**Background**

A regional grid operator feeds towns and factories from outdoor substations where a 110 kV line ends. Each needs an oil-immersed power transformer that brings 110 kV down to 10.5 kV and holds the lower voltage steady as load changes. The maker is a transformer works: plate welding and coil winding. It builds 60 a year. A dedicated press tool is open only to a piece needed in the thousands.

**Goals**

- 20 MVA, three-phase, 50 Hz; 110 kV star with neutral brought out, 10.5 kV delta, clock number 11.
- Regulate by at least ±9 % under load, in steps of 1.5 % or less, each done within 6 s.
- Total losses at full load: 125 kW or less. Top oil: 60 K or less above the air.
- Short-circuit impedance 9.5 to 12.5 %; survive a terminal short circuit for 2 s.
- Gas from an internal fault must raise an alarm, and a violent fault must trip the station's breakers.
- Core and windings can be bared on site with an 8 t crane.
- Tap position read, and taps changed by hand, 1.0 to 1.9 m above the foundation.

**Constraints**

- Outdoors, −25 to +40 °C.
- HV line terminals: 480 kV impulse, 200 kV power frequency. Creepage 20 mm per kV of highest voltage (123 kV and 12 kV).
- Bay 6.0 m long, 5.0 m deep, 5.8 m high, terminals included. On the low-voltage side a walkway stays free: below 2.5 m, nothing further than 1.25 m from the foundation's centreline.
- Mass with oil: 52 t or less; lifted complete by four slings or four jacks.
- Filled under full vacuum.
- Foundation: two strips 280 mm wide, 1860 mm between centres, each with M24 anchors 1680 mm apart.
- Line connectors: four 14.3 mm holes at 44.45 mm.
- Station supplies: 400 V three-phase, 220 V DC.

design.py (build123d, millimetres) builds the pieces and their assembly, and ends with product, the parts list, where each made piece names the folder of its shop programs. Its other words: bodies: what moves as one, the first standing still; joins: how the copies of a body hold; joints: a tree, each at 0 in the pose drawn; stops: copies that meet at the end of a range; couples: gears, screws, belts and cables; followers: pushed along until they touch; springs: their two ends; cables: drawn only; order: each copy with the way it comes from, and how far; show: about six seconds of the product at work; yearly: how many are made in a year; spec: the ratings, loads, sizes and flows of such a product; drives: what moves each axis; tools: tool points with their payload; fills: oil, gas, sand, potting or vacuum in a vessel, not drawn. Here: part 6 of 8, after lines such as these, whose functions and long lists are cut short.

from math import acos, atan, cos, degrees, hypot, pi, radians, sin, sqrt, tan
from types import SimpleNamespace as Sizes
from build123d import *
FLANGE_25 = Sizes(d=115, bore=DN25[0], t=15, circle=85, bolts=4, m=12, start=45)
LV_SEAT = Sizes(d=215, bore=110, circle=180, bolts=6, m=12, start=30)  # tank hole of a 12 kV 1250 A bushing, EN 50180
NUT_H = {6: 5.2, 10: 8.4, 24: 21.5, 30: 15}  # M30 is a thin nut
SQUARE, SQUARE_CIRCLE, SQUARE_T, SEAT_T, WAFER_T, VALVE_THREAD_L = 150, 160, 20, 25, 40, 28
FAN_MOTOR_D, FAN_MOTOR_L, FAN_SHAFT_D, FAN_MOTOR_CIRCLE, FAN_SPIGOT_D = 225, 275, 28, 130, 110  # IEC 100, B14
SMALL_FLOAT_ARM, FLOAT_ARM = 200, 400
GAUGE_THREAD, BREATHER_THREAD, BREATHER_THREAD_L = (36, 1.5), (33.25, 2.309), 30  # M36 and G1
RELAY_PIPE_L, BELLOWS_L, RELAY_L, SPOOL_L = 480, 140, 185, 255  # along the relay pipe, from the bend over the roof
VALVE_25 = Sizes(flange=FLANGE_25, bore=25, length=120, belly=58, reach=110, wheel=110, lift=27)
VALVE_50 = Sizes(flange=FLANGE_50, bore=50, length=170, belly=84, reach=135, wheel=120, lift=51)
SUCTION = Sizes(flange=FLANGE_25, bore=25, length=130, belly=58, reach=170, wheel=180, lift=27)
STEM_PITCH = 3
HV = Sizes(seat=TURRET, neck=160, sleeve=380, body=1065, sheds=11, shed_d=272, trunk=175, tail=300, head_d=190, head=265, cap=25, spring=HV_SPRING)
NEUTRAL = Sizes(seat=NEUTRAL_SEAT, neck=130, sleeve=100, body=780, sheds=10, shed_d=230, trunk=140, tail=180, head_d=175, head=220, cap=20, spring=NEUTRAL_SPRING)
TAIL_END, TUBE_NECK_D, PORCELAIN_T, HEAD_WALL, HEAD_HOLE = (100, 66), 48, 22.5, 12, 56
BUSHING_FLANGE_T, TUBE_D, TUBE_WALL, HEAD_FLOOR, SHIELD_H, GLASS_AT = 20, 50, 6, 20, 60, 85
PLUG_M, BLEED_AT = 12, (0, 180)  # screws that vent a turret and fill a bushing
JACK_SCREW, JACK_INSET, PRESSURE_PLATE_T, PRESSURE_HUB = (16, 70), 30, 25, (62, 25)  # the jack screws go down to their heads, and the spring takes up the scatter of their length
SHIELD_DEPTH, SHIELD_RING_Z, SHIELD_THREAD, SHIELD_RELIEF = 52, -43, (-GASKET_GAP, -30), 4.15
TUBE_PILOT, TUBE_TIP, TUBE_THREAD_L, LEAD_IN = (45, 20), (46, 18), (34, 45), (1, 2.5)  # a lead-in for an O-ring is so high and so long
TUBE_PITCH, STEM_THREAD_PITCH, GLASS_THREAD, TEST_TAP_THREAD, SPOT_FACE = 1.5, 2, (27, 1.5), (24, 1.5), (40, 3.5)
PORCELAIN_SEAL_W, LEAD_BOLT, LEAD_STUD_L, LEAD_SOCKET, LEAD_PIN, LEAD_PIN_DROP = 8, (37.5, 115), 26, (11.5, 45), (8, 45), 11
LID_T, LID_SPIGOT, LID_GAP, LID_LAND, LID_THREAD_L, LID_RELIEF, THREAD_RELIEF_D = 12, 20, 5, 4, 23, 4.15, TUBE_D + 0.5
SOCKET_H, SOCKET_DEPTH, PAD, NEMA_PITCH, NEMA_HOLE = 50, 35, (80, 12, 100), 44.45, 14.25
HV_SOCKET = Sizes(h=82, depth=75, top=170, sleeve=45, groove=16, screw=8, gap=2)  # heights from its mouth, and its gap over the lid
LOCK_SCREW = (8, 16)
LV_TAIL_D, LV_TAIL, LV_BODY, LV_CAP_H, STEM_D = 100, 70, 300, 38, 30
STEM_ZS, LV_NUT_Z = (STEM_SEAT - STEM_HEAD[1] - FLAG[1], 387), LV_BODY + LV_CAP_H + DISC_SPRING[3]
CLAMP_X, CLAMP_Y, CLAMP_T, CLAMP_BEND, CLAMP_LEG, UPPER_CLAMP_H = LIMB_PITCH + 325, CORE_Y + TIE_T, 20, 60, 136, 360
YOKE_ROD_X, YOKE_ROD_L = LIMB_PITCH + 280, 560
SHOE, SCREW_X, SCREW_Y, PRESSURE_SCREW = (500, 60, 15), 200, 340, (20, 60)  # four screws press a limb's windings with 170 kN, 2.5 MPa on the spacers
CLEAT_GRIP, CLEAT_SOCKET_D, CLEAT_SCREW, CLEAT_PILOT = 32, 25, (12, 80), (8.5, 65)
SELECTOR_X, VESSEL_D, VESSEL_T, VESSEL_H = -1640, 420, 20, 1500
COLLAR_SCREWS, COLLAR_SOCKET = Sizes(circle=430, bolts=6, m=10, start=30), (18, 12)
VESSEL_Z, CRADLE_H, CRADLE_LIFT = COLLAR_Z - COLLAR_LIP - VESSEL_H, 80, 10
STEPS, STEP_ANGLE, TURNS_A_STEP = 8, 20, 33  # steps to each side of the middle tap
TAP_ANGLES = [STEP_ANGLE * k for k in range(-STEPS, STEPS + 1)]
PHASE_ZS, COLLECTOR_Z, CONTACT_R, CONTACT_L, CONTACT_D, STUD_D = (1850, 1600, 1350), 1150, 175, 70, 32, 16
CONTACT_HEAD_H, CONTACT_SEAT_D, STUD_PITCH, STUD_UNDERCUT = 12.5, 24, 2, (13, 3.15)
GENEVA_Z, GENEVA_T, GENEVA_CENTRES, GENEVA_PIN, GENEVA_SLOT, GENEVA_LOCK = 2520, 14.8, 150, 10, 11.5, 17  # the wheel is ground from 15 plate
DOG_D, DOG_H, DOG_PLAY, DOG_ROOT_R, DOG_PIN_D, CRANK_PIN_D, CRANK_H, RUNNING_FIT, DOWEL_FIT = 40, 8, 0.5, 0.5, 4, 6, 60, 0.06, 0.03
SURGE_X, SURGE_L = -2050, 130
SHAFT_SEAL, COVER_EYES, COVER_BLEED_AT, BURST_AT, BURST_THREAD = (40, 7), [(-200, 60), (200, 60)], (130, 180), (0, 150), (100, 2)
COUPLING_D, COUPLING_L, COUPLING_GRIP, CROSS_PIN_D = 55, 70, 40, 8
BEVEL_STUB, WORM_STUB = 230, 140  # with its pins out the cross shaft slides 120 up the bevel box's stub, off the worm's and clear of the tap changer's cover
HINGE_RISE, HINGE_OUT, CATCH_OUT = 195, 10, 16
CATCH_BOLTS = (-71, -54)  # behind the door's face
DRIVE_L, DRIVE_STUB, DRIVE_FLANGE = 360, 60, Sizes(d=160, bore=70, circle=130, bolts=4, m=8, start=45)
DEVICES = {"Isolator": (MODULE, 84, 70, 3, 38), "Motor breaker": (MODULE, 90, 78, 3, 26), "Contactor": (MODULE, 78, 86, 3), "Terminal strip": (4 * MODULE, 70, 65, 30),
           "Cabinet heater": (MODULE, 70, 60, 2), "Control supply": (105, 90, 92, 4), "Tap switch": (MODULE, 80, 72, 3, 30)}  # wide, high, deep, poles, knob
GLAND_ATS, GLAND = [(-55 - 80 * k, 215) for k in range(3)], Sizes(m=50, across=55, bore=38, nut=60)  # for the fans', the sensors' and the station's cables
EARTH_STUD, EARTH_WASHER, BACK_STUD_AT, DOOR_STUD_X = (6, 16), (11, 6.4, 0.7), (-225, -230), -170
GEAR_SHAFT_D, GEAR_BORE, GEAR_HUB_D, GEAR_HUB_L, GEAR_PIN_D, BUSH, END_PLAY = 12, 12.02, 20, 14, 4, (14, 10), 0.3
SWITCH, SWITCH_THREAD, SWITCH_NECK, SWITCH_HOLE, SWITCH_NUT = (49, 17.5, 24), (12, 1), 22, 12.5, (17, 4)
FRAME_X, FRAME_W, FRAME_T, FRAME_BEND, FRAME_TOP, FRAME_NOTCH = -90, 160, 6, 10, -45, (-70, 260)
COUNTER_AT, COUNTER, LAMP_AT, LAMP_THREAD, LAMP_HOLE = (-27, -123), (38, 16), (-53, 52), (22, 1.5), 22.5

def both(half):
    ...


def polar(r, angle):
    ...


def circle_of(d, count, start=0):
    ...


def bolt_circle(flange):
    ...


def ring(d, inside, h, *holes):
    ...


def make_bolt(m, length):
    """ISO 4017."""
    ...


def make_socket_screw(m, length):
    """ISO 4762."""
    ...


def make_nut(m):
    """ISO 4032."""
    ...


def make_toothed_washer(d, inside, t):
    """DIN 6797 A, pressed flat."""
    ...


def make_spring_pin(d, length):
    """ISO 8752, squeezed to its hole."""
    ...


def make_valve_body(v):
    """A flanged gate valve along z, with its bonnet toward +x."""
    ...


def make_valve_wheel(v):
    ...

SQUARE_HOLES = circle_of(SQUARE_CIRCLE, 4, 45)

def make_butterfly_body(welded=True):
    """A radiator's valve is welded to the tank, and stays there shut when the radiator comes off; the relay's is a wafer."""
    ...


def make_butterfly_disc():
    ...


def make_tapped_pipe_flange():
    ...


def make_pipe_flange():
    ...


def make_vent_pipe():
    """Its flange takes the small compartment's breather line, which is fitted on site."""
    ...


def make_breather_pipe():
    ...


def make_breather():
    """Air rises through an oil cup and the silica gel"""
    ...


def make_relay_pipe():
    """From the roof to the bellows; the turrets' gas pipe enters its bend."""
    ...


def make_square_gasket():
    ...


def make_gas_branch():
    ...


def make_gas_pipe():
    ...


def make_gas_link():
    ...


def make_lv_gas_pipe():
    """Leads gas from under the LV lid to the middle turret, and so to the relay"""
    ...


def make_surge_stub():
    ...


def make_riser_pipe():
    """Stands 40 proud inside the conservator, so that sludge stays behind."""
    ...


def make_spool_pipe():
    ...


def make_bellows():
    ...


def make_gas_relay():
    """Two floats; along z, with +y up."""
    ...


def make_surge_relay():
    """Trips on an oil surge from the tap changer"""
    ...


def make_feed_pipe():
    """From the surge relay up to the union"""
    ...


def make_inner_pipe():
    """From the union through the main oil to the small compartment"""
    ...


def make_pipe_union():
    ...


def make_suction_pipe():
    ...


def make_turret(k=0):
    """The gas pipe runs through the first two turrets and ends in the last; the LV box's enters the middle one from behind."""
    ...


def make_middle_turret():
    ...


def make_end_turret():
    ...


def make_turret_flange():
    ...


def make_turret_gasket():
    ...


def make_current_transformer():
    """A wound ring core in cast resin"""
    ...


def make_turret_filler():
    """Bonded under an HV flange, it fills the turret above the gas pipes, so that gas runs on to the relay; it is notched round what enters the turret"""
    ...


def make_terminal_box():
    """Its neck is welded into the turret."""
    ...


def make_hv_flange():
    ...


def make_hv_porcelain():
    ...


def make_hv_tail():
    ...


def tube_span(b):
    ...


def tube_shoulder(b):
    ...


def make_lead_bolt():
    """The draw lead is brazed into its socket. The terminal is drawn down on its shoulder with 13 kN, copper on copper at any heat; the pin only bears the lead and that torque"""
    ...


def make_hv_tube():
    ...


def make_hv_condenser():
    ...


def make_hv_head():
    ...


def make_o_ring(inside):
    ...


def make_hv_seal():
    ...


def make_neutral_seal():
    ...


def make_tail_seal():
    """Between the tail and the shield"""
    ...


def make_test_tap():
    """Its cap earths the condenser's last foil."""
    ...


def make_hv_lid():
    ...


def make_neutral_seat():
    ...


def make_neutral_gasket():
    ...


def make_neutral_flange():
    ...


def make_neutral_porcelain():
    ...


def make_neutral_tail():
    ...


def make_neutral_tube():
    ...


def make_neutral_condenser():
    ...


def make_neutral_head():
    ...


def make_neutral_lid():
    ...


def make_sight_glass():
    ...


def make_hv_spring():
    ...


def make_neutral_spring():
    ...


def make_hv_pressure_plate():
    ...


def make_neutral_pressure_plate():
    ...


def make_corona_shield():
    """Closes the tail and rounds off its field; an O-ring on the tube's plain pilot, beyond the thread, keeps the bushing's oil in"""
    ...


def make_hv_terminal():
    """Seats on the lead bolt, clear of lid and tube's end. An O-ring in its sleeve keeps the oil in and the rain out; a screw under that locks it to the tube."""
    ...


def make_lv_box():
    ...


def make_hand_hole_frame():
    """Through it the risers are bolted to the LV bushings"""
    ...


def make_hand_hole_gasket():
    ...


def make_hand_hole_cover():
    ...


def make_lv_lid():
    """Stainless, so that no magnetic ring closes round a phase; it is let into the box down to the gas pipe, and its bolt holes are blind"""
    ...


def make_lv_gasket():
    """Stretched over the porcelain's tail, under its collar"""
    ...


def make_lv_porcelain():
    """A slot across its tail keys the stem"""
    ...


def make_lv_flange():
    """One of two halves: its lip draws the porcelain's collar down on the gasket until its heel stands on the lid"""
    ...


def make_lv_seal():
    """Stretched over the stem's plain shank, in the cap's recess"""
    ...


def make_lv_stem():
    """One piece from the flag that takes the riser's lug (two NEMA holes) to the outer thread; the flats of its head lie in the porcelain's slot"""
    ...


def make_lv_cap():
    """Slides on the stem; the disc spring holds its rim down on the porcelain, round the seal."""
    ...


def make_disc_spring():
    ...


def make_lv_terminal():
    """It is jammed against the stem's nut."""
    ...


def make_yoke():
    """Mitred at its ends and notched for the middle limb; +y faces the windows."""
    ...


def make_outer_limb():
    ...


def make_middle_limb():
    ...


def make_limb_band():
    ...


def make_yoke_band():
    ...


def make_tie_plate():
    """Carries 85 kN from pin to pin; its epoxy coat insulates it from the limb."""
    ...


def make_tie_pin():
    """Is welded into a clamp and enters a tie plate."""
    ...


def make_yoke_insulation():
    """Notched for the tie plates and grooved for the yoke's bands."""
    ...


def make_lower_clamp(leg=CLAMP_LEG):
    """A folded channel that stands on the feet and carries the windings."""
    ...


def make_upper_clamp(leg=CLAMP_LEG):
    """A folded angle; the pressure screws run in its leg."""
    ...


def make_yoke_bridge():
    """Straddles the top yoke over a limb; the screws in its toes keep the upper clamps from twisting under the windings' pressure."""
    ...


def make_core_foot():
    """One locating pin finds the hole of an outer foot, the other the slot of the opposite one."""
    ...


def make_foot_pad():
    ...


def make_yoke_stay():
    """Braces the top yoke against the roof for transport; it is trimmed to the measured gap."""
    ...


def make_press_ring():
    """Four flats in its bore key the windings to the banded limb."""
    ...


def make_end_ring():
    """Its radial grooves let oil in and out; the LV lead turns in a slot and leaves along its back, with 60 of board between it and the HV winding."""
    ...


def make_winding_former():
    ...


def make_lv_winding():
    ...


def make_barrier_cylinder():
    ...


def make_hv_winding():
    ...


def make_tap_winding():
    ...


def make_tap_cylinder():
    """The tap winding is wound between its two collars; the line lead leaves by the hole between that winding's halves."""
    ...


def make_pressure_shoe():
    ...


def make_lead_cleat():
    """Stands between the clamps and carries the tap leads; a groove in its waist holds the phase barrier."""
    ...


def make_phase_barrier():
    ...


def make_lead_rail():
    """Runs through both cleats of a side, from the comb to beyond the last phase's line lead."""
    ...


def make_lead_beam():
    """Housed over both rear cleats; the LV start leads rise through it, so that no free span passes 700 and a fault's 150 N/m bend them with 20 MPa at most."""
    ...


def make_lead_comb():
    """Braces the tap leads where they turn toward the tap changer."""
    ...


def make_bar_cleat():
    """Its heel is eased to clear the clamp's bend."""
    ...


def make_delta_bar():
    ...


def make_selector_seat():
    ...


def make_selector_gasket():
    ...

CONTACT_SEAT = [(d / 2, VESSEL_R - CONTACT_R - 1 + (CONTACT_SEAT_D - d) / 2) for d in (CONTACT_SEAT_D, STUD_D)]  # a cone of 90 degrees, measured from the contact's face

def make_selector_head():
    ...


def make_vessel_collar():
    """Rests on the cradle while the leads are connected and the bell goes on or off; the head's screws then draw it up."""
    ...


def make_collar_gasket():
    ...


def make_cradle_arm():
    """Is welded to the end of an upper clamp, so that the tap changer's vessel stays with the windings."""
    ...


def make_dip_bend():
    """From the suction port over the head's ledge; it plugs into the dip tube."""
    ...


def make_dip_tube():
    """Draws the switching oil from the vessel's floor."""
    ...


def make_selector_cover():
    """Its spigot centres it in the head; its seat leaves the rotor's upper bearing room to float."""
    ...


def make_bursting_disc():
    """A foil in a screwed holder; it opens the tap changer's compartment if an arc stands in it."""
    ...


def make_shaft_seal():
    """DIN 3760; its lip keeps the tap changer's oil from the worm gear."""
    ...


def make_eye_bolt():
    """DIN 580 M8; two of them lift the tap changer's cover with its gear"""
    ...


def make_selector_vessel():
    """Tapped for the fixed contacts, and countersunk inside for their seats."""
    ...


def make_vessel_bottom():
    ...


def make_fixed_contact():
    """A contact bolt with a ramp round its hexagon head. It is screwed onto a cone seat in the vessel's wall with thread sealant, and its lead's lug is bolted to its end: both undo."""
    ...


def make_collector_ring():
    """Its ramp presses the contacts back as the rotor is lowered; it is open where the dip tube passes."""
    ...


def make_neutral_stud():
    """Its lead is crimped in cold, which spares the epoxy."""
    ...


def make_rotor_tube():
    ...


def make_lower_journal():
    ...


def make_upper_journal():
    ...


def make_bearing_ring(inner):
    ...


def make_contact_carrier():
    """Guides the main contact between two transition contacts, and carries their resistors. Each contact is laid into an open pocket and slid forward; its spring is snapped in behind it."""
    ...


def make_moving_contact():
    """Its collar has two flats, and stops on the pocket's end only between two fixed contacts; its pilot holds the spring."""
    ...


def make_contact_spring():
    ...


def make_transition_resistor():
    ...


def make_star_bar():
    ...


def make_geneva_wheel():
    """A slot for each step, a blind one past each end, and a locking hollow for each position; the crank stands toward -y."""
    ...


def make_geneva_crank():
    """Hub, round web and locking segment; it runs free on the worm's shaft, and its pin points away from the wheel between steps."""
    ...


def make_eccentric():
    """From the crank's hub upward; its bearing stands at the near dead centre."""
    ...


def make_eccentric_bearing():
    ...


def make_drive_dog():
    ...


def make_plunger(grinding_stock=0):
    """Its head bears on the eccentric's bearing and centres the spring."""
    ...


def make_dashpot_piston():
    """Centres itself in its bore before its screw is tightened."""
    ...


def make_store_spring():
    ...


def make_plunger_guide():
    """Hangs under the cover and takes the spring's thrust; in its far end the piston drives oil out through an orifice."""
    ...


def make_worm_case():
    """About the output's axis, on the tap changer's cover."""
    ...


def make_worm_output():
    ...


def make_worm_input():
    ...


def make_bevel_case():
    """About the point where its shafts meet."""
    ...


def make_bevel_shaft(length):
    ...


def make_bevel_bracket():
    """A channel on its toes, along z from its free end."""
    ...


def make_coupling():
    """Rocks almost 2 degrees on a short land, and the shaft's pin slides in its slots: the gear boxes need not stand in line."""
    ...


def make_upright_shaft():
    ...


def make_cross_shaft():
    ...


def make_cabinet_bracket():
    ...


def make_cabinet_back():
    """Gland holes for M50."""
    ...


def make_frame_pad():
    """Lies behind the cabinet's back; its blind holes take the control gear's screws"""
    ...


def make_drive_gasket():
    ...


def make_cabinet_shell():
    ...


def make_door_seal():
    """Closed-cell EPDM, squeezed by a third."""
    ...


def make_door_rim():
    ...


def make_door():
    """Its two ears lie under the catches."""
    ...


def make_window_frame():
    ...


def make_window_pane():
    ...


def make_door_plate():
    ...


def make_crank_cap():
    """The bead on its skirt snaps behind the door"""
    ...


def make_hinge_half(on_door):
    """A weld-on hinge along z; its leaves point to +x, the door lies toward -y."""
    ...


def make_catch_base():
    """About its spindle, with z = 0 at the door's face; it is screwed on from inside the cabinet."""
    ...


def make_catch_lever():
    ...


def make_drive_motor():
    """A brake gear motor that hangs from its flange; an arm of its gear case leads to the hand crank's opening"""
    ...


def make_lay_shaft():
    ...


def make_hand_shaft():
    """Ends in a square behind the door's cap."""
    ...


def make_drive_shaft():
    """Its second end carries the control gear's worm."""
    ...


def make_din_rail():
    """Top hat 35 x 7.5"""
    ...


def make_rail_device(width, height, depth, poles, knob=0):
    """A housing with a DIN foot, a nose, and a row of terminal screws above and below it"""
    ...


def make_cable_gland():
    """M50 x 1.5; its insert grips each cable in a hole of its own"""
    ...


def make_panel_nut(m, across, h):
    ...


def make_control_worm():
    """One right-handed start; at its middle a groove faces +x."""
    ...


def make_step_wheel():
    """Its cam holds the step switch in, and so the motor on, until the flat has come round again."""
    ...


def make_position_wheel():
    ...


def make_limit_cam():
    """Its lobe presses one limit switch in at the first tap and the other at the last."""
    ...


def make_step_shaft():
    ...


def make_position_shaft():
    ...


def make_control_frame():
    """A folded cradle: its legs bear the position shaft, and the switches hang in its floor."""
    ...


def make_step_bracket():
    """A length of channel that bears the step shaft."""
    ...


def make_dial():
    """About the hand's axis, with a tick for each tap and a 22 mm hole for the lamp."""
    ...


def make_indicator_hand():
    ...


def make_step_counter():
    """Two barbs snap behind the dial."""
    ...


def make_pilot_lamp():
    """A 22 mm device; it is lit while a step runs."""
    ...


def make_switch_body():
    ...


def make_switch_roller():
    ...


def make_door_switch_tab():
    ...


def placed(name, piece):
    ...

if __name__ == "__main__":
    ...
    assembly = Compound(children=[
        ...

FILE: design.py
        *placed("Tapped pipe flange", make_tapped_pipe_flange()),  # Tapped pipe flange
        *placed("Pipe flange", make_pipe_flange()),  # Pipe flange
        *placed("Vent pipe", make_vent_pipe()),  # Vent pipe
        *placed("Breather pipe", make_breather_pipe()),  # Breather pipe
        *placed("Breather", make_breather()),  # Breather
        *placed("Filler plug", make_bolt(24, 25)),  # Filler plug
        *placed("Riser pipe", make_riser_pipe()),  # Riser pipe
        *placed("Wafer valve", make_butterfly_body(welded=False)),  # Wafer valve
        *placed("Wafer disc", make_butterfly_disc()),  # Wafer disc
        *placed("Wafer bolt", make_bolt(16, 80)),  # Wafer bolt
        *placed("Spool pipe", make_spool_pipe()),  # Spool pipe
        *placed("Gas relay", make_gas_relay()),  # Gas relay

        *placed("Bellows", make_bellows()),  # Bellows
        *placed("Relay pipe", make_relay_pipe()),  # Relay pipe
        *placed("Square gasket", make_square_gasket()),  # Square gasket
        *placed("Relay bolt", make_bolt(16, 40)),  # Relay bolt
        *placed("Gas branch", make_gas_branch()),  # Gas branch
        *placed("Gas pipe", make_gas_pipe()),  # Gas pipe
        *placed("Gas link", make_gas_link()),  # Gas link
        *placed("LV gas pipe", make_lv_gas_pipe()),  # LV gas pipe
        *placed("Surge stub", make_surge_stub()),  # Surge stub
        *placed("Surge relay", make_surge_relay()),  # Surge relay
        *placed("Feed pipe", make_feed_pipe()),  # Feed pipe
        *placed("Pipe union", make_pipe_union()),  # Pipe union
        *placed("Inner pipe", make_inner_pipe()),  # Inner pipe
        *placed("Turret", make_turret()),  # Turret
        *placed("Middle turret", make_middle_turret()),  # Middle turret
        *placed("End turret", make_end_turret()),  # End turret
        *placed("Turret flange", make_turret_flange()),  # Turret flange
        *placed("Turret gasket", make_turret_gasket()),  # Turret gasket
        *placed("Current transformer", make_current_transformer()),  # Current transformer
        *placed("Transformer bolt", make_bolt(10, 150)),  # Transformer bolt
        *placed("Terminal box", make_terminal_box()),  # Terminal box
        *placed("Turret bolt", make_bolt(16, 40)),  # Turret bolt
        *placed("HV flange", make_hv_flange()),  # HV flange
        *placed("Turret filler", make_turret_filler()),  # Turret filler
        *placed("HV porcelain", make_hv_porcelain()),  # HV porcelain
        *placed("HV tail", make_hv_tail()),  # HV tail
        *placed("HV tube", make_hv_tube()),  # HV tube
        *placed("HV condenser", make_hv_condenser()),  # HV condenser
        *placed("HV head", make_hv_head()),  # HV head
        *placed("HV lid", make_hv_lid()),  # HV lid
        *placed("Neutral seat", make_neutral_seat()),  # Neutral seat
        *placed("Neutral gasket", make_neutral_gasket()),  # Neutral gasket
        *placed("Neutral bolt", make_bolt(12, 40)),  # Neutral bolt
        *placed("Neutral flange", make_neutral_flange()),  # Neutral flange
        *placed("Neutral porcelain", make_neutral_porcelain()),  # Neutral porcelain
        *placed("Neutral tail", make_neutral_tail()),  # Neutral tail
        *placed("Neutral tube", make_neutral_tube()),  # Neutral tube
        *placed("Neutral condenser", make_neutral_condenser()),  # Neutral condenser
        *placed("Neutral head", make_neutral_head()),  # Neutral head
        *placed("Neutral lid", make_neutral_lid()),  # Neutral lid
        *placed("Corona shield", make_corona_shield()),  # Corona shield
        *placed("HV seal", make_hv_seal()),  # HV seal
        *placed("Neutral seal", make_neutral_seal()),  # Neutral seal
        *placed("Tail seal", make_tail_seal()),  # Tail seal
        *placed("HV lid ring", make_o_ring(161)),  # HV lid ring
        *placed("Neutral lid ring", make_o_ring(146)),  # Neutral lid ring
        *placed("Tube ring", make_o_ring(TUBE_NECK_D)),  # Tube ring
        *placed("Shield ring", make_o_ring(TUBE_PILOT[0])),  # Shield ring
        *placed("Test tap", make_test_tap()),  # Test tap
        *placed("Bushing plug", make_bolt(PLUG_M, 12)),  # Bushing plug
        *placed("Bleed screw", make_bolt(PLUG_M, 12)),  # Bleed screw
        *placed("HV spring", make_hv_spring()),  # HV spring
        *placed("Neutral spring", make_neutral_spring()),  # Neutral spring
        *placed("HV pressure plate", make_hv_pressure_plate()),  # HV pressure plate
        *placed("Neutral pressure plate", make_neutral_pressure_plate()),  # Neutral pressure plate
        *placed("Jack screw", make_bolt(*JACK_SCREW)),  # Jack screw
        *placed("Sight glass", make_sight_glass()),  # Sight glass
        *placed("Lead bolt", make_lead_bolt()),  # Lead bolt
        *placed("Lead pin", make_spring_pin(*LEAD_PIN)),  # Lead pin
        *placed("HV terminal", make_hv_terminal()),  # HV terminal
        *placed("Lock screw", make_bolt(*LOCK_SCREW)),  # Lock screw
        *placed("LV box", make_lv_box()),  # LV box
        *placed("LV lid", make_lv_lid()),  # LV lid
        *placed("LV gasket", make_lv_gasket()),  # LV gasket
        *placed("LV flange", make_lv_flange()),  # LV flange
        *placed("LV porcelain", make_lv_porcelain()),  # LV porcelain
        *placed("LV stem", make_lv_stem()),  # LV stem
        *placed("LV seal", make_lv_seal()),  # LV seal
        *placed("LV cap", make_lv_cap()),  # LV cap
        *placed("LV disc spring", make_disc_spring()),  # LV disc spring
        *placed("LV lock nut", make_nut(STEM_D)),  # LV lock nut
        *placed("LV terminal", make_lv_terminal()),  # LV terminal
        *placed("LV bolt", make_bolt(LV_SEAT.m, 50)),  # LV bolt
        *placed("Hand hole frame", make_hand_hole_frame()),  # Hand hole frame
        *placed("Hand hole gasket", make_hand_hole_gasket()),  # Hand hole gasket
        *placed("Hand hole cover", make_hand_hole_cover()),  # Hand hole cover
        *placed("Hand hole bolt", make_bolt(12, 30)),  # Hand hole bolt
        *placed("Core foot", make_core_foot()),  # Core foot
        *placed("Foot pad", make_foot_pad()),  # Foot pad
        *placed("Yoke", make_yoke()),  # Yoke
        *placed("Outer limb", make_outer_limb()),  # Outer limb
        *placed("Middle limb", make_middle_limb()),  # Middle limb
        *placed("Tie plate", make_tie_plate()),  # Tie plate
        *placed("Limb band", make_limb_band()),  # Limb band
        *placed("Yoke band", make_yoke_band()),  # Yoke band
        *placed("Yoke insulation", make_yoke_insulation()),  # Yoke insulation
        *placed("Lower clamp", make_lower_clamp()),  # Lower clamp
        *placed("Upper clamp", make_upper_clamp()),  # Upper clamp
        *placed("Tie pin", make_tie_pin()),  # Tie pin
        *placed("Foot bolt", make_bolt(20, 45)),  # Foot bolt
        *placed("Yoke rod", make_bolt(24, YOKE_ROD_L)),  # Yoke rod
        *placed("Yoke nut", make_nut(24)),  # Yoke nut
        *placed("Yoke bridge", make_yoke_bridge()),  # Yoke bridge
        *placed("Bridge screw", make_bolt(*PRESSURE_SCREW)),  # Bridge screw
        *placed("Yoke stay", make_yoke_stay()),  # Yoke stay
        *placed("Press ring", make_press_ring()),  # Press ring
        *placed("End ring", make_end_ring()),  # End ring
        *placed("Winding former", make_winding_former()),  # Winding former
        *placed("LV winding", make_lv_winding()),  # LV winding
        *placed("Barrier cylinder", make_barrier_cylinder()),  # Barrier cylinder
        *placed("HV winding", make_hv_winding()),  # HV winding
        *placed("Tap cylinder", make_tap_cylinder()),  # Tap cylinder
        *placed("Tap winding", make_tap_winding()),  # Tap winding
        *placed("Pressure shoe", make_pressure_shoe()),  # Pressure shoe
        *placed("Pressure screw", make_bolt(*PRESSURE_SCREW)),  # Pressure screw
        *placed("Lead cleat", make_lead_cleat()),  # Lead cleat
        *placed("Phase barrier", make_phase_barrier()),  # Phase barrier
        *placed("Lead rail", make_lead_rail()),  # Lead rail
        *placed("Lead comb", make_lead_comb()),  # Lead comb
        *placed("Lead beam", make_lead_beam()),  # Lead beam
        *placed("Bar cleat", make_bar_cleat()),  # Bar cleat
        *placed("Cleat screw", make_bolt(*CLEAT_SCREW)),  # Cleat screw
        *placed("Cleat bolt", make_bolt(12, 50)),  # Cleat bolt
        *placed("Delta bar", make_delta_bar()),  # Delta bar
        *placed("Selector seat", make_selector_seat()),  # Selector seat
        *placed("Selector gasket", make_selector_gasket()),  # Selector gasket
        *placed("Selector head", make_selector_head()),  # Selector head
        *placed("Head screw", make_socket_screw(12, 80)),  # Head screw
        *placed("Selector cover", make_selector_cover()),  # Selector cover
        *placed("Selector bolt", make_bolt(12, 120)),  # Selector bolt
        *placed("Shaft seal", make_shaft_seal()),  # Shaft seal
        *placed("Eye bolt", make_eye_bolt()),  # Eye bolt
        *placed("Bursting disc", make_bursting_disc()),  # Bursting disc
        *placed("Suction pipe", make_suction_pipe()),  # Suction pipe
        *placed("Suction valve", make_valve_body(SUCTION)),  # Suction valve
        *placed("Suction wheel", make_valve_wheel(SUCTION)),  # Suction wheel
        *placed("Cradle arm", make_cradle_arm()),  # Cradle arm
        *placed("Vessel collar", make_vessel_collar()),  # Vessel collar
        *placed("Collar gasket", make_collar_gasket()),  # Collar gasket
        *placed("Collar screw", make_socket_screw(COLLAR_SCREWS.m, 90)),  # Collar screw
        *placed("Dip bend", make_dip_bend()),  # Dip bend
        *placed("Dip tube", make_dip_tube()),  # Dip tube
        *placed("Selector vessel", make_selector_vessel()),  # Selector vessel
        *placed("Vessel bottom", make_vessel_bottom()),  # Vessel bottom
        *placed("Fixed contact", make_fixed_contact()),  # Fixed contact
        *placed("Collector ring", make_collector_ring()),  # Collector ring
        *placed("Neutral stud", make_neutral_stud()),  # Neutral stud
        *placed("Bearing outer", make_bearing_ring(inner=False)),  # Bearing outer
        *placed("Bearing inner", make_bearing_ring(inner=True)),  # Bearing inner
        *placed("Rotor tube", make_rotor_tube()),  # Rotor tube
        *placed("Lower journal", make_lower_journal()),  # Lower journal
        *placed("Upper journal", make_upper_journal()),  # Upper journal
        *placed("Contact carrier", make_contact_carrier()),  # Contact carrier
        *placed("Contact spring", make_contact_spring()),  # Contact spring
        *placed("Moving contact", make_moving_contact()),  # Moving contact
        *placed("Transition resistor", make_transition_resistor()),  # Transition resistor
        *placed("Star bar", make_star_bar()),  # Star bar
        *placed("Geneva wheel", make_geneva_wheel()),  # Geneva wheel
        *placed("Geneva crank", make_geneva_crank()),  # Geneva crank
        *placed("Geneva pin", ring(GENEVA_PIN, 0, 28)),  # Geneva pin
        *placed("Crank pin", ring(CRANK_PIN_D, 0, 30)),  # Crank pin
        *placed("Eccentric", make_eccentric()),  # Eccentric
        *placed("Eccentric bearing", make_eccentric_bearing()),  # Eccentric bearing
        *placed("Drive dog", make_drive_dog()),  # Drive dog
        *placed("Dog pin", ring(DOG_PIN_D, 0, DOG_D)),  # Dog pin
        *placed("Plunger", make_plunger()),  # Plunger
        *placed("Store spring", make_store_spring()),  # Store spring
        *placed("Plunger guide", make_plunger_guide()),  # Plunger guide
        *placed("Dashpot piston", make_dashpot_piston()),  # Dashpot piston
        *placed("Piston screw", make_bolt(8, 25)),  # Piston screw
        *placed("Guide bolt", make_bolt(10, 70)),  # Guide bolt
        *placed("Worm case", make_worm_case()),  # Worm case
        *placed("Worm output", make_worm_output()),  # Worm output
        *placed("Worm input", make_worm_input()),  # Worm input
        *placed("Bevel bracket", make_bevel_bracket()),  # Bevel bracket
        *placed("Bevel case", make_bevel_case()),  # Bevel case
        *placed("Bevel input", make_bevel_shaft(BEVEL_STUB)),  # Bevel input
        *placed("Bevel output", make_bevel_shaft(BEVEL_STUB)),  # Bevel output
        *placed("Gear box bolt", make_bolt(10, 25)),  # Gear box bolt
        *placed("Coupling", make_coupling()),  # Coupling
        *placed("Coupling pin", make_spring_pin(CROSS_PIN_D, COUPLING_D)),  # Coupling pin
        *placed("Upright shaft", make_upright_shaft()),  # Upright shaft
        *placed("Cross shaft", make_cross_shaft()),  # Cross shaft
        *placed("Cabinet bracket", make_cabinet_bracket()),  # Cabinet bracket
        *placed("Cabinet back", make_cabinet_back()),  # Cabinet back
        *placed("Frame pad", make_frame_pad()),  # Frame pad
        *placed("Cabinet shell", make_cabinet_shell()),  # Cabinet shell
        *placed("Cabinet bolt", make_bolt(10, 16)),  # Cabinet bolt
        *placed("Door seal", make_door_seal()),  # Door seal
        *placed("Door rim", make_door_rim()),  # Door rim
        *placed("Door", make_door()),  # Door
        *placed("Window frame", make_window_frame()),  # Window frame
        *placed("Window pane", make_window_pane()),  # Window pane
        *placed("Door plate", make_door_plate()),  # Door plate
        *placed("Crank cap", make_crank_cap()),  # Crank cap
        *placed("Hinge pin half", make_hinge_half(on_door=False)),  # Hinge pin half
        *placed("Hinge eye half", make_hinge_half(on_door=True)),  # Hinge eye half
        *placed("Catch base", make_catch_base()),  # Catch base
        *placed("Catch lever", make_catch_lever()),  # Catch lever
        *placed("Catch bolt", make_bolt(6, 12)),  # Catch bolt
        *placed("Drive motor", make_drive_motor()),  # Drive motor
        *placed("Drive motor shaft", make_drive_shaft()),  # Drive motor shaft
        *placed("Lay shaft", make_lay_shaft()),  # Lay shaft
        *placed("Hand shaft", make_hand_shaft()),  # Hand shaft
        *placed("Drive gasket", make_drive_gasket()),  # Drive gasket
        *placed("Drive motor bolt", make_bolt(8, 16)),  # Drive motor bolt
        *placed("Control frame", make_control_frame()),  # Control frame
        *placed("Step bracket", make_step_bracket()),  # Step bracket
        *placed("Gear bush", ring(*BUSH, FRAME_T)),  # Gear bush
        *placed("Control worm", make_control_worm()),  # Control worm
        *placed("Step shaft", make_step_shaft()),  # Step shaft
        *placed("Step wheel", make_step_wheel()),  # Step wheel
        *placed("Position shaft", make_position_shaft()),  # Position shaft
        *placed("Position wheel", make_position_wheel()),  # Position wheel
        *placed("Limit cam", make_limit_cam()),  # Limit cam
        *placed("Gear pin", make_spring_pin(GEAR_PIN_D, GEAR_HUB_D)),  # Gear pin
        *placed("Switch body", make_switch_body()),  # Switch body
        *placed("Switch roller", make_switch_roller()),  # Switch roller
        *placed("Switch nut", make_panel_nut(SWITCH_THREAD[0], *SWITCH_NUT)),  # Switch nut
        *placed("Door switch tab", make_door_switch_tab()),  # Door switch tab
        *placed("Dial", make_dial()),  # Dial
        *placed("Pilot lamp", make_pilot_lamp()),  # Pilot lamp
        *placed("Lamp nut", make_panel_nut(LAMP_THREAD[0], 27, 5)),  # Lamp nut
        *placed("Indicator hand", make_indicator_hand()),  # Indicator hand
        *placed("Step counter", make_step_counter()),  # Step counter
        *placed("Indicator bolt", make_bolt(6, 16)),  # Indicator bolt
        *placed("DIN rail", make_din_rail()),  # DIN rail
        *placed("Motor breaker", make_rail_device(*DEVICES["Motor breaker"])),  # Motor breaker
        *placed("Isolator", make_rail_device(*DEVICES["Isolator"])),  # Isolator
        *placed("Contactor", make_rail_device(*DEVICES["Contactor"])),  # Contactor
        *placed("Terminal strip", make_rail_device(*DEVICES["Terminal strip"])),  # Terminal strip
        *placed("Cabinet heater", make_rail_device(*DEVICES["Cabinet heater"])),  # Cabinet heater
        *placed("Control supply", make_rail_device(*DEVICES["Control supply"])),  # Control supply
        *placed("Tap switch", make_rail_device(*DEVICES["Tap switch"])),  # Tap switch
        *placed("Cable gland", make_cable_gland()),  # Cable gland
        *placed("Gland nut", make_panel_nut(GLAND.m, GLAND.nut, 8)),  # Gland nut
        *placed("Earth stud", ring(EARTH_STUD[0], 0, EARTH_STUD[1])),  # Earth stud
        *placed("Toothed washer", make_toothed_washer(*EARTH_WASHER)),  # Toothed washer
        *placed("Earth nut", make_nut(EARTH_STUD[0])),  # Earth nut
    ])


# ---------------------------------------------------------------- materials and bought units

PAINT, RADIATOR_PAINT, CABINET_PAINT = "#bfd6dd paint", "#9fbdc7 paint", "#b3c0c6 paint"
WHITE, DARK, RED, BRONZE, PAPER = "#e9edef paint", "#26282c paint", "#b5302a paint", "#a8662f paint", "#c9a66b paint"
S235, S355, SPRING_STAINLESS = "mild steel S235", "structural steel S355", "stainless spring steel 301"
STAINLESS, SHAFT_STEEL = ("stainless steel 304", "stainless steel"), ("steel C45", "steel")
NITRIDED, GEAR_BRONZE = ("alloy steel 42CrMo4", "steel"), ("bronze CuSn12", "bronze")
ALUMINIUM, BRASS = ("aluminium 6061-T6", "aluminium"), ("brass C360", "brass")
COPPER, TINNED_COPPER, WINDING = ("copper ETP", "copper"), ("copper ETP", "tin"), ("copper winding", "copper")
CORE_STEEL, BAND_TAPE = ("grain-oriented electrical steel", "steel"), ("insulation winding", "#e3dfc8 plastic")
NITRILE, PORCELAIN = ("rubber NBR", "black rubber"), ("porcelain", "#34272a glaze")
BOARD, WOUND_PAPER, WOOD = ("laminated pressboard", "#c9a66b plastic"), ("insulation winding", "#b98f55 plastic"), ("densified wood", "beech")
GLASS_TUBE, GLASS_PLATE = ("filament-wound GRP", "#9aa35c plastic"), ("G10 laminate", "#9aa35c plastic")
FAN_MOTOR = "three-phase motor IEC 100 B14, 400 V 750 W, 720 rpm, with parallel key 8 x 7 x 45"
DRIVE_MOTOR = "brake gear motor 400 V 750 W, 396 rpm, with hand crank gearbox"
WORM_GEAR, BEVEL_GEAR = f"worm reducer {TURNS_A_STEP}:1, centres 75", "bevel gearbox 1:1, size 115"
ROLLER_SWITCH = "panel-mount roller plunger limit switch M12, 250 V 10 A, with return spring"
SMALL_GAUGE, LEVEL_GAUGE, GAS_RELAY = "dial oil level gauge 175 with NBR ring", "dial oil level gauge 175 with NBR ring and low-level contact", "two-float gas relay DN80"
RADIATOR_VALVE, WAFER_VALVE = "weld-on butterfly valve DN80 with NBR O-rings", "wafer butterfly valve DN80 with NBR O-rings"


def made(material=S235, finish=PAINT, *threads):
    return {"material": material, "finish": finish, **({"threads": list(threads)} if threads else {})}


def bought(name, finish, grams, *threads):
    return {"bought": name, "finish": finish, "grams": grams, **({"threads": list(threads)} if threads else {})}


def thread(male, d, pitch, start, end, at=(0, 0)):
    return {"male": male, "d": d, "pitch": pitch, "from": [*at, start], "to": [*at, end]}


def tube_threads(b):
    """For the shield and the lid."""
    low, high = tube_span(b)[0] + TUBE_PILOT[1], tube_shoulder(b)
    return thread(True, TUBE_D, TUBE_PITCH, low, low + TUBE_THREAD_L[0]), thread(True, TUBE_D, TUBE_PITCH, high - TUBE_THREAD_L[1], high)


def contact_thread(angle, z):
    return {"male": False, "d": STUD_D, "pitch": STUD_PITCH, "from": [*polar(CONTACT_R + CONTACT_SEAT[1][1], angle), z], "to": [*polar(VESSEL_D / 2, angle), z]}


def valve_body(name, v, finish, grams):
    return bought(name, finish, grams, {"male": False, "d": 12, "pitch": STEM_PITCH, "from": [v.reach - 55, 0, v.length / 2], "to": [v.reach - 25, 0, v.length / 2]})


def valve_wheel(name, v, finish, grams):
    return bought(name, finish, grams, thread(True, 12, STEM_PITCH, -55 - v.lift, -10))


SEALING_SCREW = bought("hexagon sealing screw M12 x 12 with captive NBR ring", "zinc steel", 27, thread(True, PLUG_M, 1.75, 0, -12))
HEAD_LID = made(ALUMINIUM[0], WHITE, thread(False, TUBE_D, TUBE_PITCH, -LID_SPIGOT, LID_THREAD_L - LID_SPIGOT))

# Screws are grade 8.8; those under oil, on the fans and in the tap drive are set with thread locker. Their plain washers are left off
PIECES = {
    # lower tank
    "Skid web": made(S355),
    "Skid flat": made(S355),
    "Jack pad": made(),
    "Left base channel": made(),
    "Middle base channel": made(),
    "Right base channel": made(),
    "Tank floor": made(),
    "Locating pin": made(S355),
    "Trough side": made(),
    "Trough end": made(),
    "Trough drain end": made(),
    "Deck": made(),
    "Skirt side": made(),
    "Skirt end": made(),
    "Gusset": made(),
    "Corner gusset": made(),
    "Rim side": made(),
    "Rim end": made(),
    "Side gasket stop": made(),
    "End gasket stop": made(),
    "Rim gasket": made(*NITRILE),
    "Earth boss": made(*STAINLESS),
    "Earth bolt": {"bought": "ISO4017 M12x20"},
    "Drain pipe": made(),
    "Drain flange": made(),
    "Drain gasket": made(*NITRILE),
    "Drain valve": valve_body("flanged brass gate valve DN50 PN6", VALVE_50, BRONZE, 8000),
    "Drain wheel": valve_wheel("flanged brass gate valve DN50 PN6", VALVE_50, BRONZE, 600),
    "Drain bolt": {"bought": "ISO4017 M12x30"},
    # bell
    "Bell flange side": made(),
    "Bell flange end": made(),
    "Rim bolt": {"bought": "ISO4017 M16x70"},
    "Front wall": made(S355),
    "Rear wall": made(S355),
    "Left wall": made(S355),
    "Right wall": made(S355),
    "Roof": made(),
    "Short stiffener": made(S355),
    "Stiffener": made(S355),
    "Duct stiffener": made(S355),
    "Belt channel": made(S355),
    "Step tie": made(S355),
    "End rib": made(S355),
    "Short end rib": made(S355),
    "Roof rib": made(S355),
    "Stay fork": made(),
    "Trunnion pad": made(S355),
    "Trunnion": made(S355),
    "Pipe lug": made(),
    "Shelf gusset": made(),
    "Rating plate": made(STAINLESS[0], "#2c2630 paint"),
    "Manhole neck": made(),
    "Manhole flange": made(),
    "Manhole gasket": made(*NITRILE),
    "Manhole cover": made(),
    "Manhole bolt": {"bought": "ISO4017 M16x35"},
    "Ladder stile": made(),
    "Ladder rung": made(),
    "Thermometer pad": made(),
    "Thermometer": bought("capillary dial thermometer 0 to 120 C with two contacts", WHITE, 2800),
    "Thermometer bolt": {"bought": "ISO4017 M8x20"},
    "Thermometer pocket": made(),
    "Welding socket": made(),
    "Sampling cock": bought("oil sampling cock M24 with captive NBR ring", "stainless steel", 700, thread(True, 24, 3, 0, -25)),
    "Relief neck": made(),
    "Relief flange": made(),
    "Relief gasket": made(*NITRILE),
    "Relief valve": bought("pressure relief valve DN130 55 kPa with trip contact and bleed screw", WHITE, 7000),
    "Relief disc": bought("pressure relief valve DN130 55 kPa with trip contact and bleed screw", "stainless steel", 1300),
    "Relief bolt": {"bought": "ISO4017 M12x35"},
    "Low cable tray": made(STAINLESS[0], WHITE),
    "High cable tray": made(STAINLESS[0], WHITE),
    "Tray foot": made(),
    # radiators
    "Radiator sheet": made("steel DC01", RADIATOR_PAINT),
    "Header": made(S355, RADIATOR_PAINT),
    "Header cap": made(),
    "Header plug": SEALING_SCREW,
    "Lifting eye": made(finish=RED),
    "Panel brace": made(finish=RADIATOR_PAINT),
    "Square flange": made(),
    "Square seat": made(),
    "Butterfly valve": {**bought(RADIATOR_VALVE, PAINT, 8500, *[thread(False, 16, 2, WAFER_T / 2, WAFER_T / 2 - VALVE_THREAD_L, p) for p in SQUARE_HOLES]), "material": S235},
    "Butterfly disc": bought(RADIATOR_VALVE, "zinc steel", 350),
    "Butterfly bolt": {"bought": "ISO4017 M16x40"},
    # fans
    "Fan rail": made(finish=RADIATOR_PAINT),
    "Fan flange": made(),
    "Fan drum": made(),
    "Drum band": made(),
    "Fan spider": made(),
    "Fan motor": bought(FAN_MOTOR, "#8fa5aa paint", 23000, *[thread(False, 8, 1.25, 0, 16, p) for p in circle_of(FAN_MOTOR_CIRCLE, 4, 45)]),
    "Fan motor shaft": bought(FAN_MOTOR, "steel", 1850, thread(False, 10, 1.5, 0, 28)),
    "Fan motor bolt": {"bought": "ISO4017 M8x20"},
    "Impeller": made("aluminium A356", "aluminium"),
    "Hub washer": made(*STAINLESS),
    "Hub bolt": {"bought": "ISO4017 M10x25"},
    "Fan guard": bought("wire fan guard 870", "#7d9196 paint", 5000),
    "Guard bolt": {"bought": "ISO4017 M6x12"},
    "Inner guard": bought("flat wire fan guard 870", "#7d9196 paint", 3500),
    "Fan bolt": {"bought": "ISO4017 M10x25"},
    # conservator
    "Post": made(),
    "Post plate": made(),
    "Saddle plate": made(),
    "Saddle": made(),
    "Post bolt": {"bought": "ISO4017 M20x35"},
    "Conservator shell": made(),
    "Conservator head": made(),
    "Big flange": made(),
    "Big gasket": made(*NITRILE),
    "Big cover": made(),
    "Small shell": made(),
    "Small flange": made(),
    "Small gasket": made(*NITRILE),
    "Small cover": made(),
    "Cover bolt": {"bought": "ISO4017 M12x35"},
    "Small gauge": bought(SMALL_GAUGE, "#b9bcc2 paint", 2300, thread(True, *GAUGE_THREAD, 0, -30)),
    "Small hand": bought(SMALL_GAUGE, DARK, 70, thread(True, 8, 1.25, -52, -70)),
    "Small float": bought(f"float arm {SMALL_FLOAT_ARM} for an oil level gauge", "stainless steel", 60, thread(False, 8, 1.25, *both(8))),
    "Level gauge": bought(LEVEL_GAUGE, "#b9bcc2 paint", 2500, thread(True, *GAUGE_THREAD, 0, -30)),
    "Level hand": bought(LEVEL_GAUGE, DARK, 70, thread(True, 8, 1.25, -52, -70)),
    "Level float": bought(f"float arm {FLOAT_ARM} for an oil level gauge", "stainless steel", 80, thread(False, 8, 1.25, *both(8))),
    "Nozzle": made(),
    "Conservator valve": valve_body("flanged brass gate valve DN25 PN16", VALVE_25, BRONZE, 3200),
    "Conservator wheel": valve_wheel("flanged brass gate valve DN25 PN16", VALVE_25, BRONZE, 450),
    "Pipe gasket": made(*NITRILE),
    "Pipe bolt": {"bought": "ISO4017 M12x30"},
    "Tapped pipe flange": made(),
    "Pipe flange": made(),
    "Vent pipe": made(),
    "Breather pipe": made(),
    "Breather": bought("silica gel breather 3 kg, G1", WHITE, 6000, thread(False, *BREATHER_THREAD, 0, 25)),
    "Filler plug": bought("hexagon sealing screw M24 x 25 with captive NBR ring", "zinc steel", 210, thread(True, 24, 3, 0, -25)),
    "Riser pipe": made(),
    "Wafer valve": bought(WAFER_VALVE, PAINT, 4500),
    "Wafer disc": bought(WAFER_VALVE, "zinc steel", 350),
    "Wafer bolt": {"bought": "ISO4017 M16x80"},
    "Spool pipe": made(),
    "Gas relay": bought(GAS_RELAY, PAINT, 9000, *[thread(False, 16, 2, z, z + 18, p) for z in (0, RELAY_L - 18) for p in SQUARE_HOLES]),
    "Bellows": bought("flanged stainless expansion joint DN80", "stainless steel", 7500, *[thread(False, 16, 2, BELLOWS_L - SQUARE_T, BELLOWS_L, p) for p in SQUARE_HOLES]),
    "Relay pipe": made(),
    "Square gasket": made(*NITRILE),
    "Relay bolt": {"bought": "ISO4017 M16x40"},
    "Gas branch": made(),
    "Gas pipe": made(),
    "Gas link": made(),
    "LV gas pipe": made(),
    "Surge stub": made(),
    "Surge relay": bought("oil surge relay DN25 with trip contact", PAINT, 3500, *[thread(False, 12, 1.75, z, z + FLANGE_25.t, p) for z in (0, SURGE_L - FLANGE_25.t) for p in bolt_circle(FLANGE_25)]),
    "Feed pipe": made(),
    "Pipe union": bought("compression union for pipe 33.7", "stainless steel", 550),
    "Inner pipe": made(),
    # bushings
    "Turret": made(),
    "Middle turret": made(),
    "End turret": made(),
    "Turret flange": made(),
    "Turret gasket": made(*NITRILE),
    "Current transformer": bought("bushing current transformer 150/5 A", PAPER, 28000),
    "Transformer bolt": {"bought": "ISO4017 M10x150"},
    "Terminal box": {**bought("weld-in current transformer terminal box with oil-tight bushing plate", WHITE, 4000), "material": S235},
    "Turret bolt": {"bought": "ISO4017 M16x40"},
    "HV flange": made("aluminium A356", WHITE),
    "Turret filler": made(*BOARD),
    "HV porcelain": made(*PORCELAIN),
    "HV tail": made(*PORCELAIN),
    "HV tube": made(*ALUMINIUM, *tube_threads(HV)),
    "HV condenser": made(*WOUND_PAPER),
    "HV head": made("aluminium A356", WHITE),
    "HV lid": HEAD_LID,
    "Neutral seat": made(),
    "Neutral gasket": made(*NITRILE),
    "Neutral bolt": {"bought": "ISO4017 M12x40"},
    "Neutral flange": made("aluminium A356", WHITE),
    "Neutral porcelain": made(*PORCELAIN),
    "Neutral tail": made(*PORCELAIN),
    "Neutral tube": made(*ALUMINIUM, *tube_threads(NEUTRAL)),
    "Neutral condenser": made(*WOUND_PAPER),
    "Neutral head": made("aluminium A356", WHITE),
    "Neutral lid": HEAD_LID,
    "Corona shield": made(*ALUMINIUM, thread(False, TUBE_D, TUBE_PITCH, *SHIELD_THREAD)),
    "HV seal": made(*NITRILE),
    "Neutral seal": made(*NITRILE),
    "Tail seal": made(*NITRILE),
    "HV lid ring": {"bought": "ORING 161x3", "material": NITRILE[0]},
    "Neutral lid ring": {"bought": "ORING 146x3", "material": NITRILE[0]},
    "Tube ring": {"bought": "ORING 48x3", "material": NITRILE[0]},
    "Shield ring": {"bought": "ORING 45x3", "material": NITRILE[0]},
    "Test tap": bought("bushing test tap M24 with NBR ring and earthing cap", "aluminium", 110, thread(True, *TEST_TAP_THREAD, 0, -15)),
    "Bushing plug": SEALING_SCREW,
    "Bleed screw": SEALING_SCREW,
    "HV spring": made("spring steel", "steel"),
    "Neutral spring": made("spring steel", "steel"),
    "HV pressure plate": made(*SHAFT_STEEL),
    "Neutral pressure plate": made(*SHAFT_STEEL),
    "Jack screw": bought("hexagon sealing screw M16 x 70 with captive NBR ring", "zinc steel", 135, thread(True, JACK_SCREW[0], 2, 0, -JACK_SCREW[1])),
    "Sight glass": bought("oil sight glass M27 with NBR ring and red float", "#a3201c plastic", 90, thread(True, *GLASS_THREAD, 0, -9)),
    "Lead bolt": made(*TINNED_COPPER, thread(True, STEM_D, STEM_THREAD_PITCH, 0, 3 - LEAD_STUD_L)),
    "Lead pin": {**bought("slotted spring pin ISO 8752 8 x 45, stainless", "stainless steel", 11), "material": SPRING_STAINLESS},
    "HV terminal": made(*TINNED_COPPER, thread(False, STEM_D, STEM_THREAD_PITCH, HV_SOCKET.sleeve, HV_SOCKET.depth - 3)),
    "Lock screw": {"bought": "ISO4017 M8x16"},
    "LV box": made(),
    "LV lid": made(STAINLESS[0]),
    "LV gasket": made(*NITRILE),
    "LV flange": made(*ALUMINIUM),
    "LV porcelain": made(*PORCELAIN),
    "LV stem": made(*TINNED_COPPER, thread(True, STEM_D, STEM_THREAD_PITCH, LV_NUT_Z - 15, STEM_ZS[1])),
    "LV seal": made(*NITRILE),
    "LV cap": made(BRASS[0], TINNED_COPPER[1]),
    "LV disc spring": {**bought("disc spring DIN 2093 A 63, 63 x 31 x 3.5, stainless", "stainless steel", 65), "material": SPRING_STAINLESS},
    "LV lock nut": bought("brass thin nut ISO 8675 M30 x 2", "brass", 120, thread(False, STEM_D, STEM_THREAD_PITCH, 0, NUT_H[STEM_D])),
    "LV terminal": made(*TINNED_COPPER, thread(False, STEM_D, STEM_THREAD_PITCH, 0, SOCKET_DEPTH - 3)),
    "LV bolt": {"bought": "ISO4017 M12x50"},
    "Hand hole frame": made(),
    "Hand hole gasket": made(*NITRILE),
    "Hand hole cover": made(),

    "Hand hole bolt": {"bought": "ISO4017 M12x30"},
    # core and windings
    "Core foot": made(S355, WHITE),
    "Foot pad": made(*BOARD),
    "Yoke": made(*CORE_STEEL),
    "Outer limb": made(*CORE_STEEL),
    "Middle limb": made(*CORE_STEEL),
    "Tie plate": made(S355, WHITE),  # epoxy powder insulates it from the core
    "Limb band": made(*BAND_TAPE),
    "Yoke band": made(*BAND_TAPE),
    "Yoke insulation": made(*BOARD),
    "Lower clamp": made(S355, WHITE),
    "Upper clamp": made(S355, WHITE),
    "Tie pin": made(S355, WHITE),
    "Foot bolt": {"bought": "ISO4017 M20x45"},
    "Yoke rod": bought(f"hexagon bolt M24 x {YOKE_ROD_L}, grade 8.8", "steel", 2100, thread(True, 24, 3, 73 - YOKE_ROD_L, -YOKE_ROD_L)),
    "Yoke nut": {"bought": "ISO4032 M24"},
    "Yoke bridge": made(S355, WHITE),
    "Bridge screw": {"bought": "ISO4017 M20x60"},
    "Yoke stay": made(*BOARD),
    "Press ring": made(*BOARD),
    "End ring": made(*BOARD),
    "Winding former": made(*WOUND_PAPER),
    "LV winding": made(*WINDING),
    "Barrier cylinder": made(*WOUND_PAPER),
    "HV winding": made(*WINDING),
    "Tap cylinder": made(*WOUND_PAPER),
    "Tap winding": made(*WINDING),
    "Pressure shoe": made(finish=WHITE),
    "Pressure screw": {"bought": "ISO4017 M20x60"},
    "Lead cleat": made(*WOOD),
    "Phase barrier": made("pressboard", BOARD[1]),
    "Lead rail": made(*WOOD),
    "Lead comb": made(*WOOD),
    "Lead beam": made(*WOOD),
    "Bar cleat": made(*WOOD),
    "Cleat screw": bought("hexagon head wood screw DIN 571 12 x 80", "steel", 70, thread(True, CLEAT_SCREW[0], -5, -CLAMP_T, -CLEAT_SCREW[1])),
    "Cleat bolt": {"bought": "ISO4017 M12x50"},
    "Delta bar": made(*COPPER),
    # tap changer
    "Selector seat": made(),
    "Selector gasket": made(*NITRILE),
    "Selector head": made(finish=WHITE),
    "Head screw": {"bought": "ISO4762 M12x80"},
    "Selector cover": made(ALUMINIUM[0], WHITE),
    "Selector bolt": {"bought": "ISO4017 M12x120"},
    "Shaft seal": {**bought("radial shaft seal DIN 3760 A 25 x 40 x 7", NITRILE[1], 8), "material": NITRILE[0]},
    "Eye bolt": bought("eye bolt DIN 580 M8, 140 kg", "zinc steel", 60, thread(True, 8, 1.25, 0, -13)),
    "Bursting disc": bought("screw-in bursting disc DN80, 3 bar, with NBR ring", "stainless steel", 1300, thread(True, *BURST_THREAD, 0, -18)),
    "Suction pipe": made(),
    "Suction valve": valve_body("flanged iron gate valve DN25 PN16", SUCTION, PAINT, 3500),
    "Suction wheel": valve_wheel("flanged iron gate valve DN25 PN16", SUCTION, WHITE, 1000),
    "Cradle arm": made(S355, WHITE),
    "Vessel collar": made(finish=WHITE),
    "Collar gasket": made(*NITRILE),
    "Collar screw": {"bought": "ISO4762 M10x90"},
    "Dip bend": made(finish=WHITE),
    "Dip tube": made(*GLASS_TUBE),
    "Selector vessel": made(*GLASS_TUBE, *[contact_thread(a, z - VESSEL_Z) for z in PHASE_ZS for a in TAP_ANGLES]),
    "Vessel bottom": made(*GLASS_PLATE),
    "Fixed contact": made("copper CuCr1Zr", "copper", thread(True, STUD_D, STUD_PITCH, CONTACT_SEAT[1][1] + STUD_UNDERCUT[1], CONTACT_L)),
    "Collector ring": made(*COPPER),
    "Neutral stud": made(*COPPER),
    "Bearing outer": {"bought": "BEARING 6006"},
    "Bearing inner": {"bought": "BEARING 6006"},
    "Rotor tube": made(*GLASS_TUBE),
    "Lower journal": made(*SHAFT_STEEL),
    "Upper journal": made(*SHAFT_STEEL),
    "Contact carrier": made(*GLASS_PLATE),
    "Contact spring": made("spring steel", "steel"),
    "Moving contact": made("tungsten-copper contact", "copper"),
    "Transition resistor": bought("wire-wound transition resistor 4 ohm, 120 A for 50 ms", "#5a6a58 paint", 250),
    "Star bar": made(*COPPER),
    "Geneva wheel": made(*NITRIDED),
    "Geneva crank": made(*NITRIDED),
    "Geneva pin": {**bought("hardened dowel pin ISO 8734 10 x 28", "steel", 17), "material": "bearing steel 100Cr6"},
    "Crank pin": {"bought": "ISO2338 6x30"},
    "Eccentric": made(*NITRIDED),
    "Eccentric bearing": {"bought": "BEARING 6012"},
    "Drive dog": made(*NITRIDED),
    "Dog pin": {"bought": "ISO2338 4x40"},
    "Plunger": made(*NITRIDED),
    "Store spring": made("spring steel", "steel"),
    "Plunger guide": made(*BRASS),
    "Dashpot piston": made(*SHAFT_STEEL),
    "Piston screw": {"bought": "ISO4017 M8x25"},
    "Guide bolt": {"bought": "ISO4017 M10x70"},
    "Worm case": bought(WORM_GEAR, WHITE, 8000),
    "Worm output": bought(WORM_GEAR, "steel", 3400),
    "Worm input": bought(WORM_GEAR, "steel", 750),
    "Bevel bracket": made(),
    "Bevel case": bought(BEVEL_GEAR, WHITE, 4000),
    "Bevel input": bought(BEVEL_GEAR, "steel", 1100),
    "Bevel output": bought(BEVEL_GEAR, "steel", 700),
    "Gear box bolt": {"bought": "ISO4017 M10x25"},
    "Coupling": made(*STAINLESS),
    "Coupling pin": {**bought("slotted spring pin ISO 8752 8 x 55, stainless", "stainless steel", 13), "material": SPRING_STAINLESS},
    "Upright shaft": made(*STAINLESS),
    "Cross shaft": made(*STAINLESS),
    # drive cabinet
    "Cabinet bracket": made(),
    "Cabinet back": made(finish=CABINET_PAINT),
    "Frame pad": made(finish=CABINET_PAINT),
    "Cabinet shell": made(finish=CABINET_PAINT),
    "Cabinet bolt": {"bought": "ISO4017 M10x16"},
    "Door seal": made("foam", "black rubber"),
    "Door rim": made(finish=CABINET_PAINT),
    "Door": made(finish=CABINET_PAINT),
    "Window frame": made("aluminium 5052-H32", WHITE),
    "Window pane": {**bought("toughened glass 220 x 279 x 4", "clear", 610), "material": "glass"},
    "Door plate": made(*STAINLESS),
    "Crank cap": bought("blanking cap for a 50 hole", "#b3c0c6 plastic", 45),
    "Hinge pin half": {**bought("weld-on hinge 60", CABINET_PAINT, 85), "material": S235},
    "Hinge eye half": {**bought("weld-on hinge 60", CABINET_PAINT, 80), "material": S235},
    "Catch base": bought("bolt-on turn catch with friction spring", "stainless steel", 330,
                         *[{"male": False, "d": 6, "pitch": 1, "from": [-CATCH_OUT, 0, z], "to": [0, 0, z]} for z in CATCH_BOLTS]),
    "Catch lever": bought("bolt-on turn catch with friction spring", "stainless steel", 200),
    "Catch bolt": {"bought": "ISO4017 M6x12"},
    "Drive motor": bought(DRIVE_MOTOR, "#51708c paint", 17800, *[thread(False, 8, 1.25, 0, -20, p) for p in bolt_circle(DRIVE_FLANGE)]),
    "Drive motor shaft": bought(DRIVE_MOTOR, "steel", 1600),
    "Lay shaft": bought(DRIVE_MOTOR, "steel", 430),
    "Hand shaft": bought(DRIVE_MOTOR, "steel", 300),
    "Drive gasket": made(*NITRILE),
    "Drive motor bolt": {"bought": "ISO4017 M8x16"},
    "Control frame": made(finish="zinc steel"),
    "Step bracket": made(finish="zinc steel"),
    "Gear bush": bought("sintered bronze bush 10 x 14 x 6", "bronze", 3),
    "Control worm": made(*NITRIDED),
    "Step shaft": made(*STAINLESS),
    "Step wheel": made(*GEAR_BRONZE),
    "Position shaft": made(*STAINLESS),
    "Position wheel": made(*GEAR_BRONZE),
    "Limit cam": made("acetal (POM)", "white plastic"),
    "Gear pin": {**bought("slotted spring pin ISO 8752 4 x 20", "steel", 1.2), "material": "spring steel"},
    "Switch body": bought(ROLLER_SWITCH, "black plastic", 50, thread(True, *SWITCH_THREAD, 0, SWITCH_NECK)),
    "Switch roller": bought(ROLLER_SWITCH, "stainless steel", 12),
    "Switch nut": bought("panel nut M12 x 1", "zinc steel", 4, thread(False, *SWITCH_THREAD, 0, SWITCH_NUT[1])),
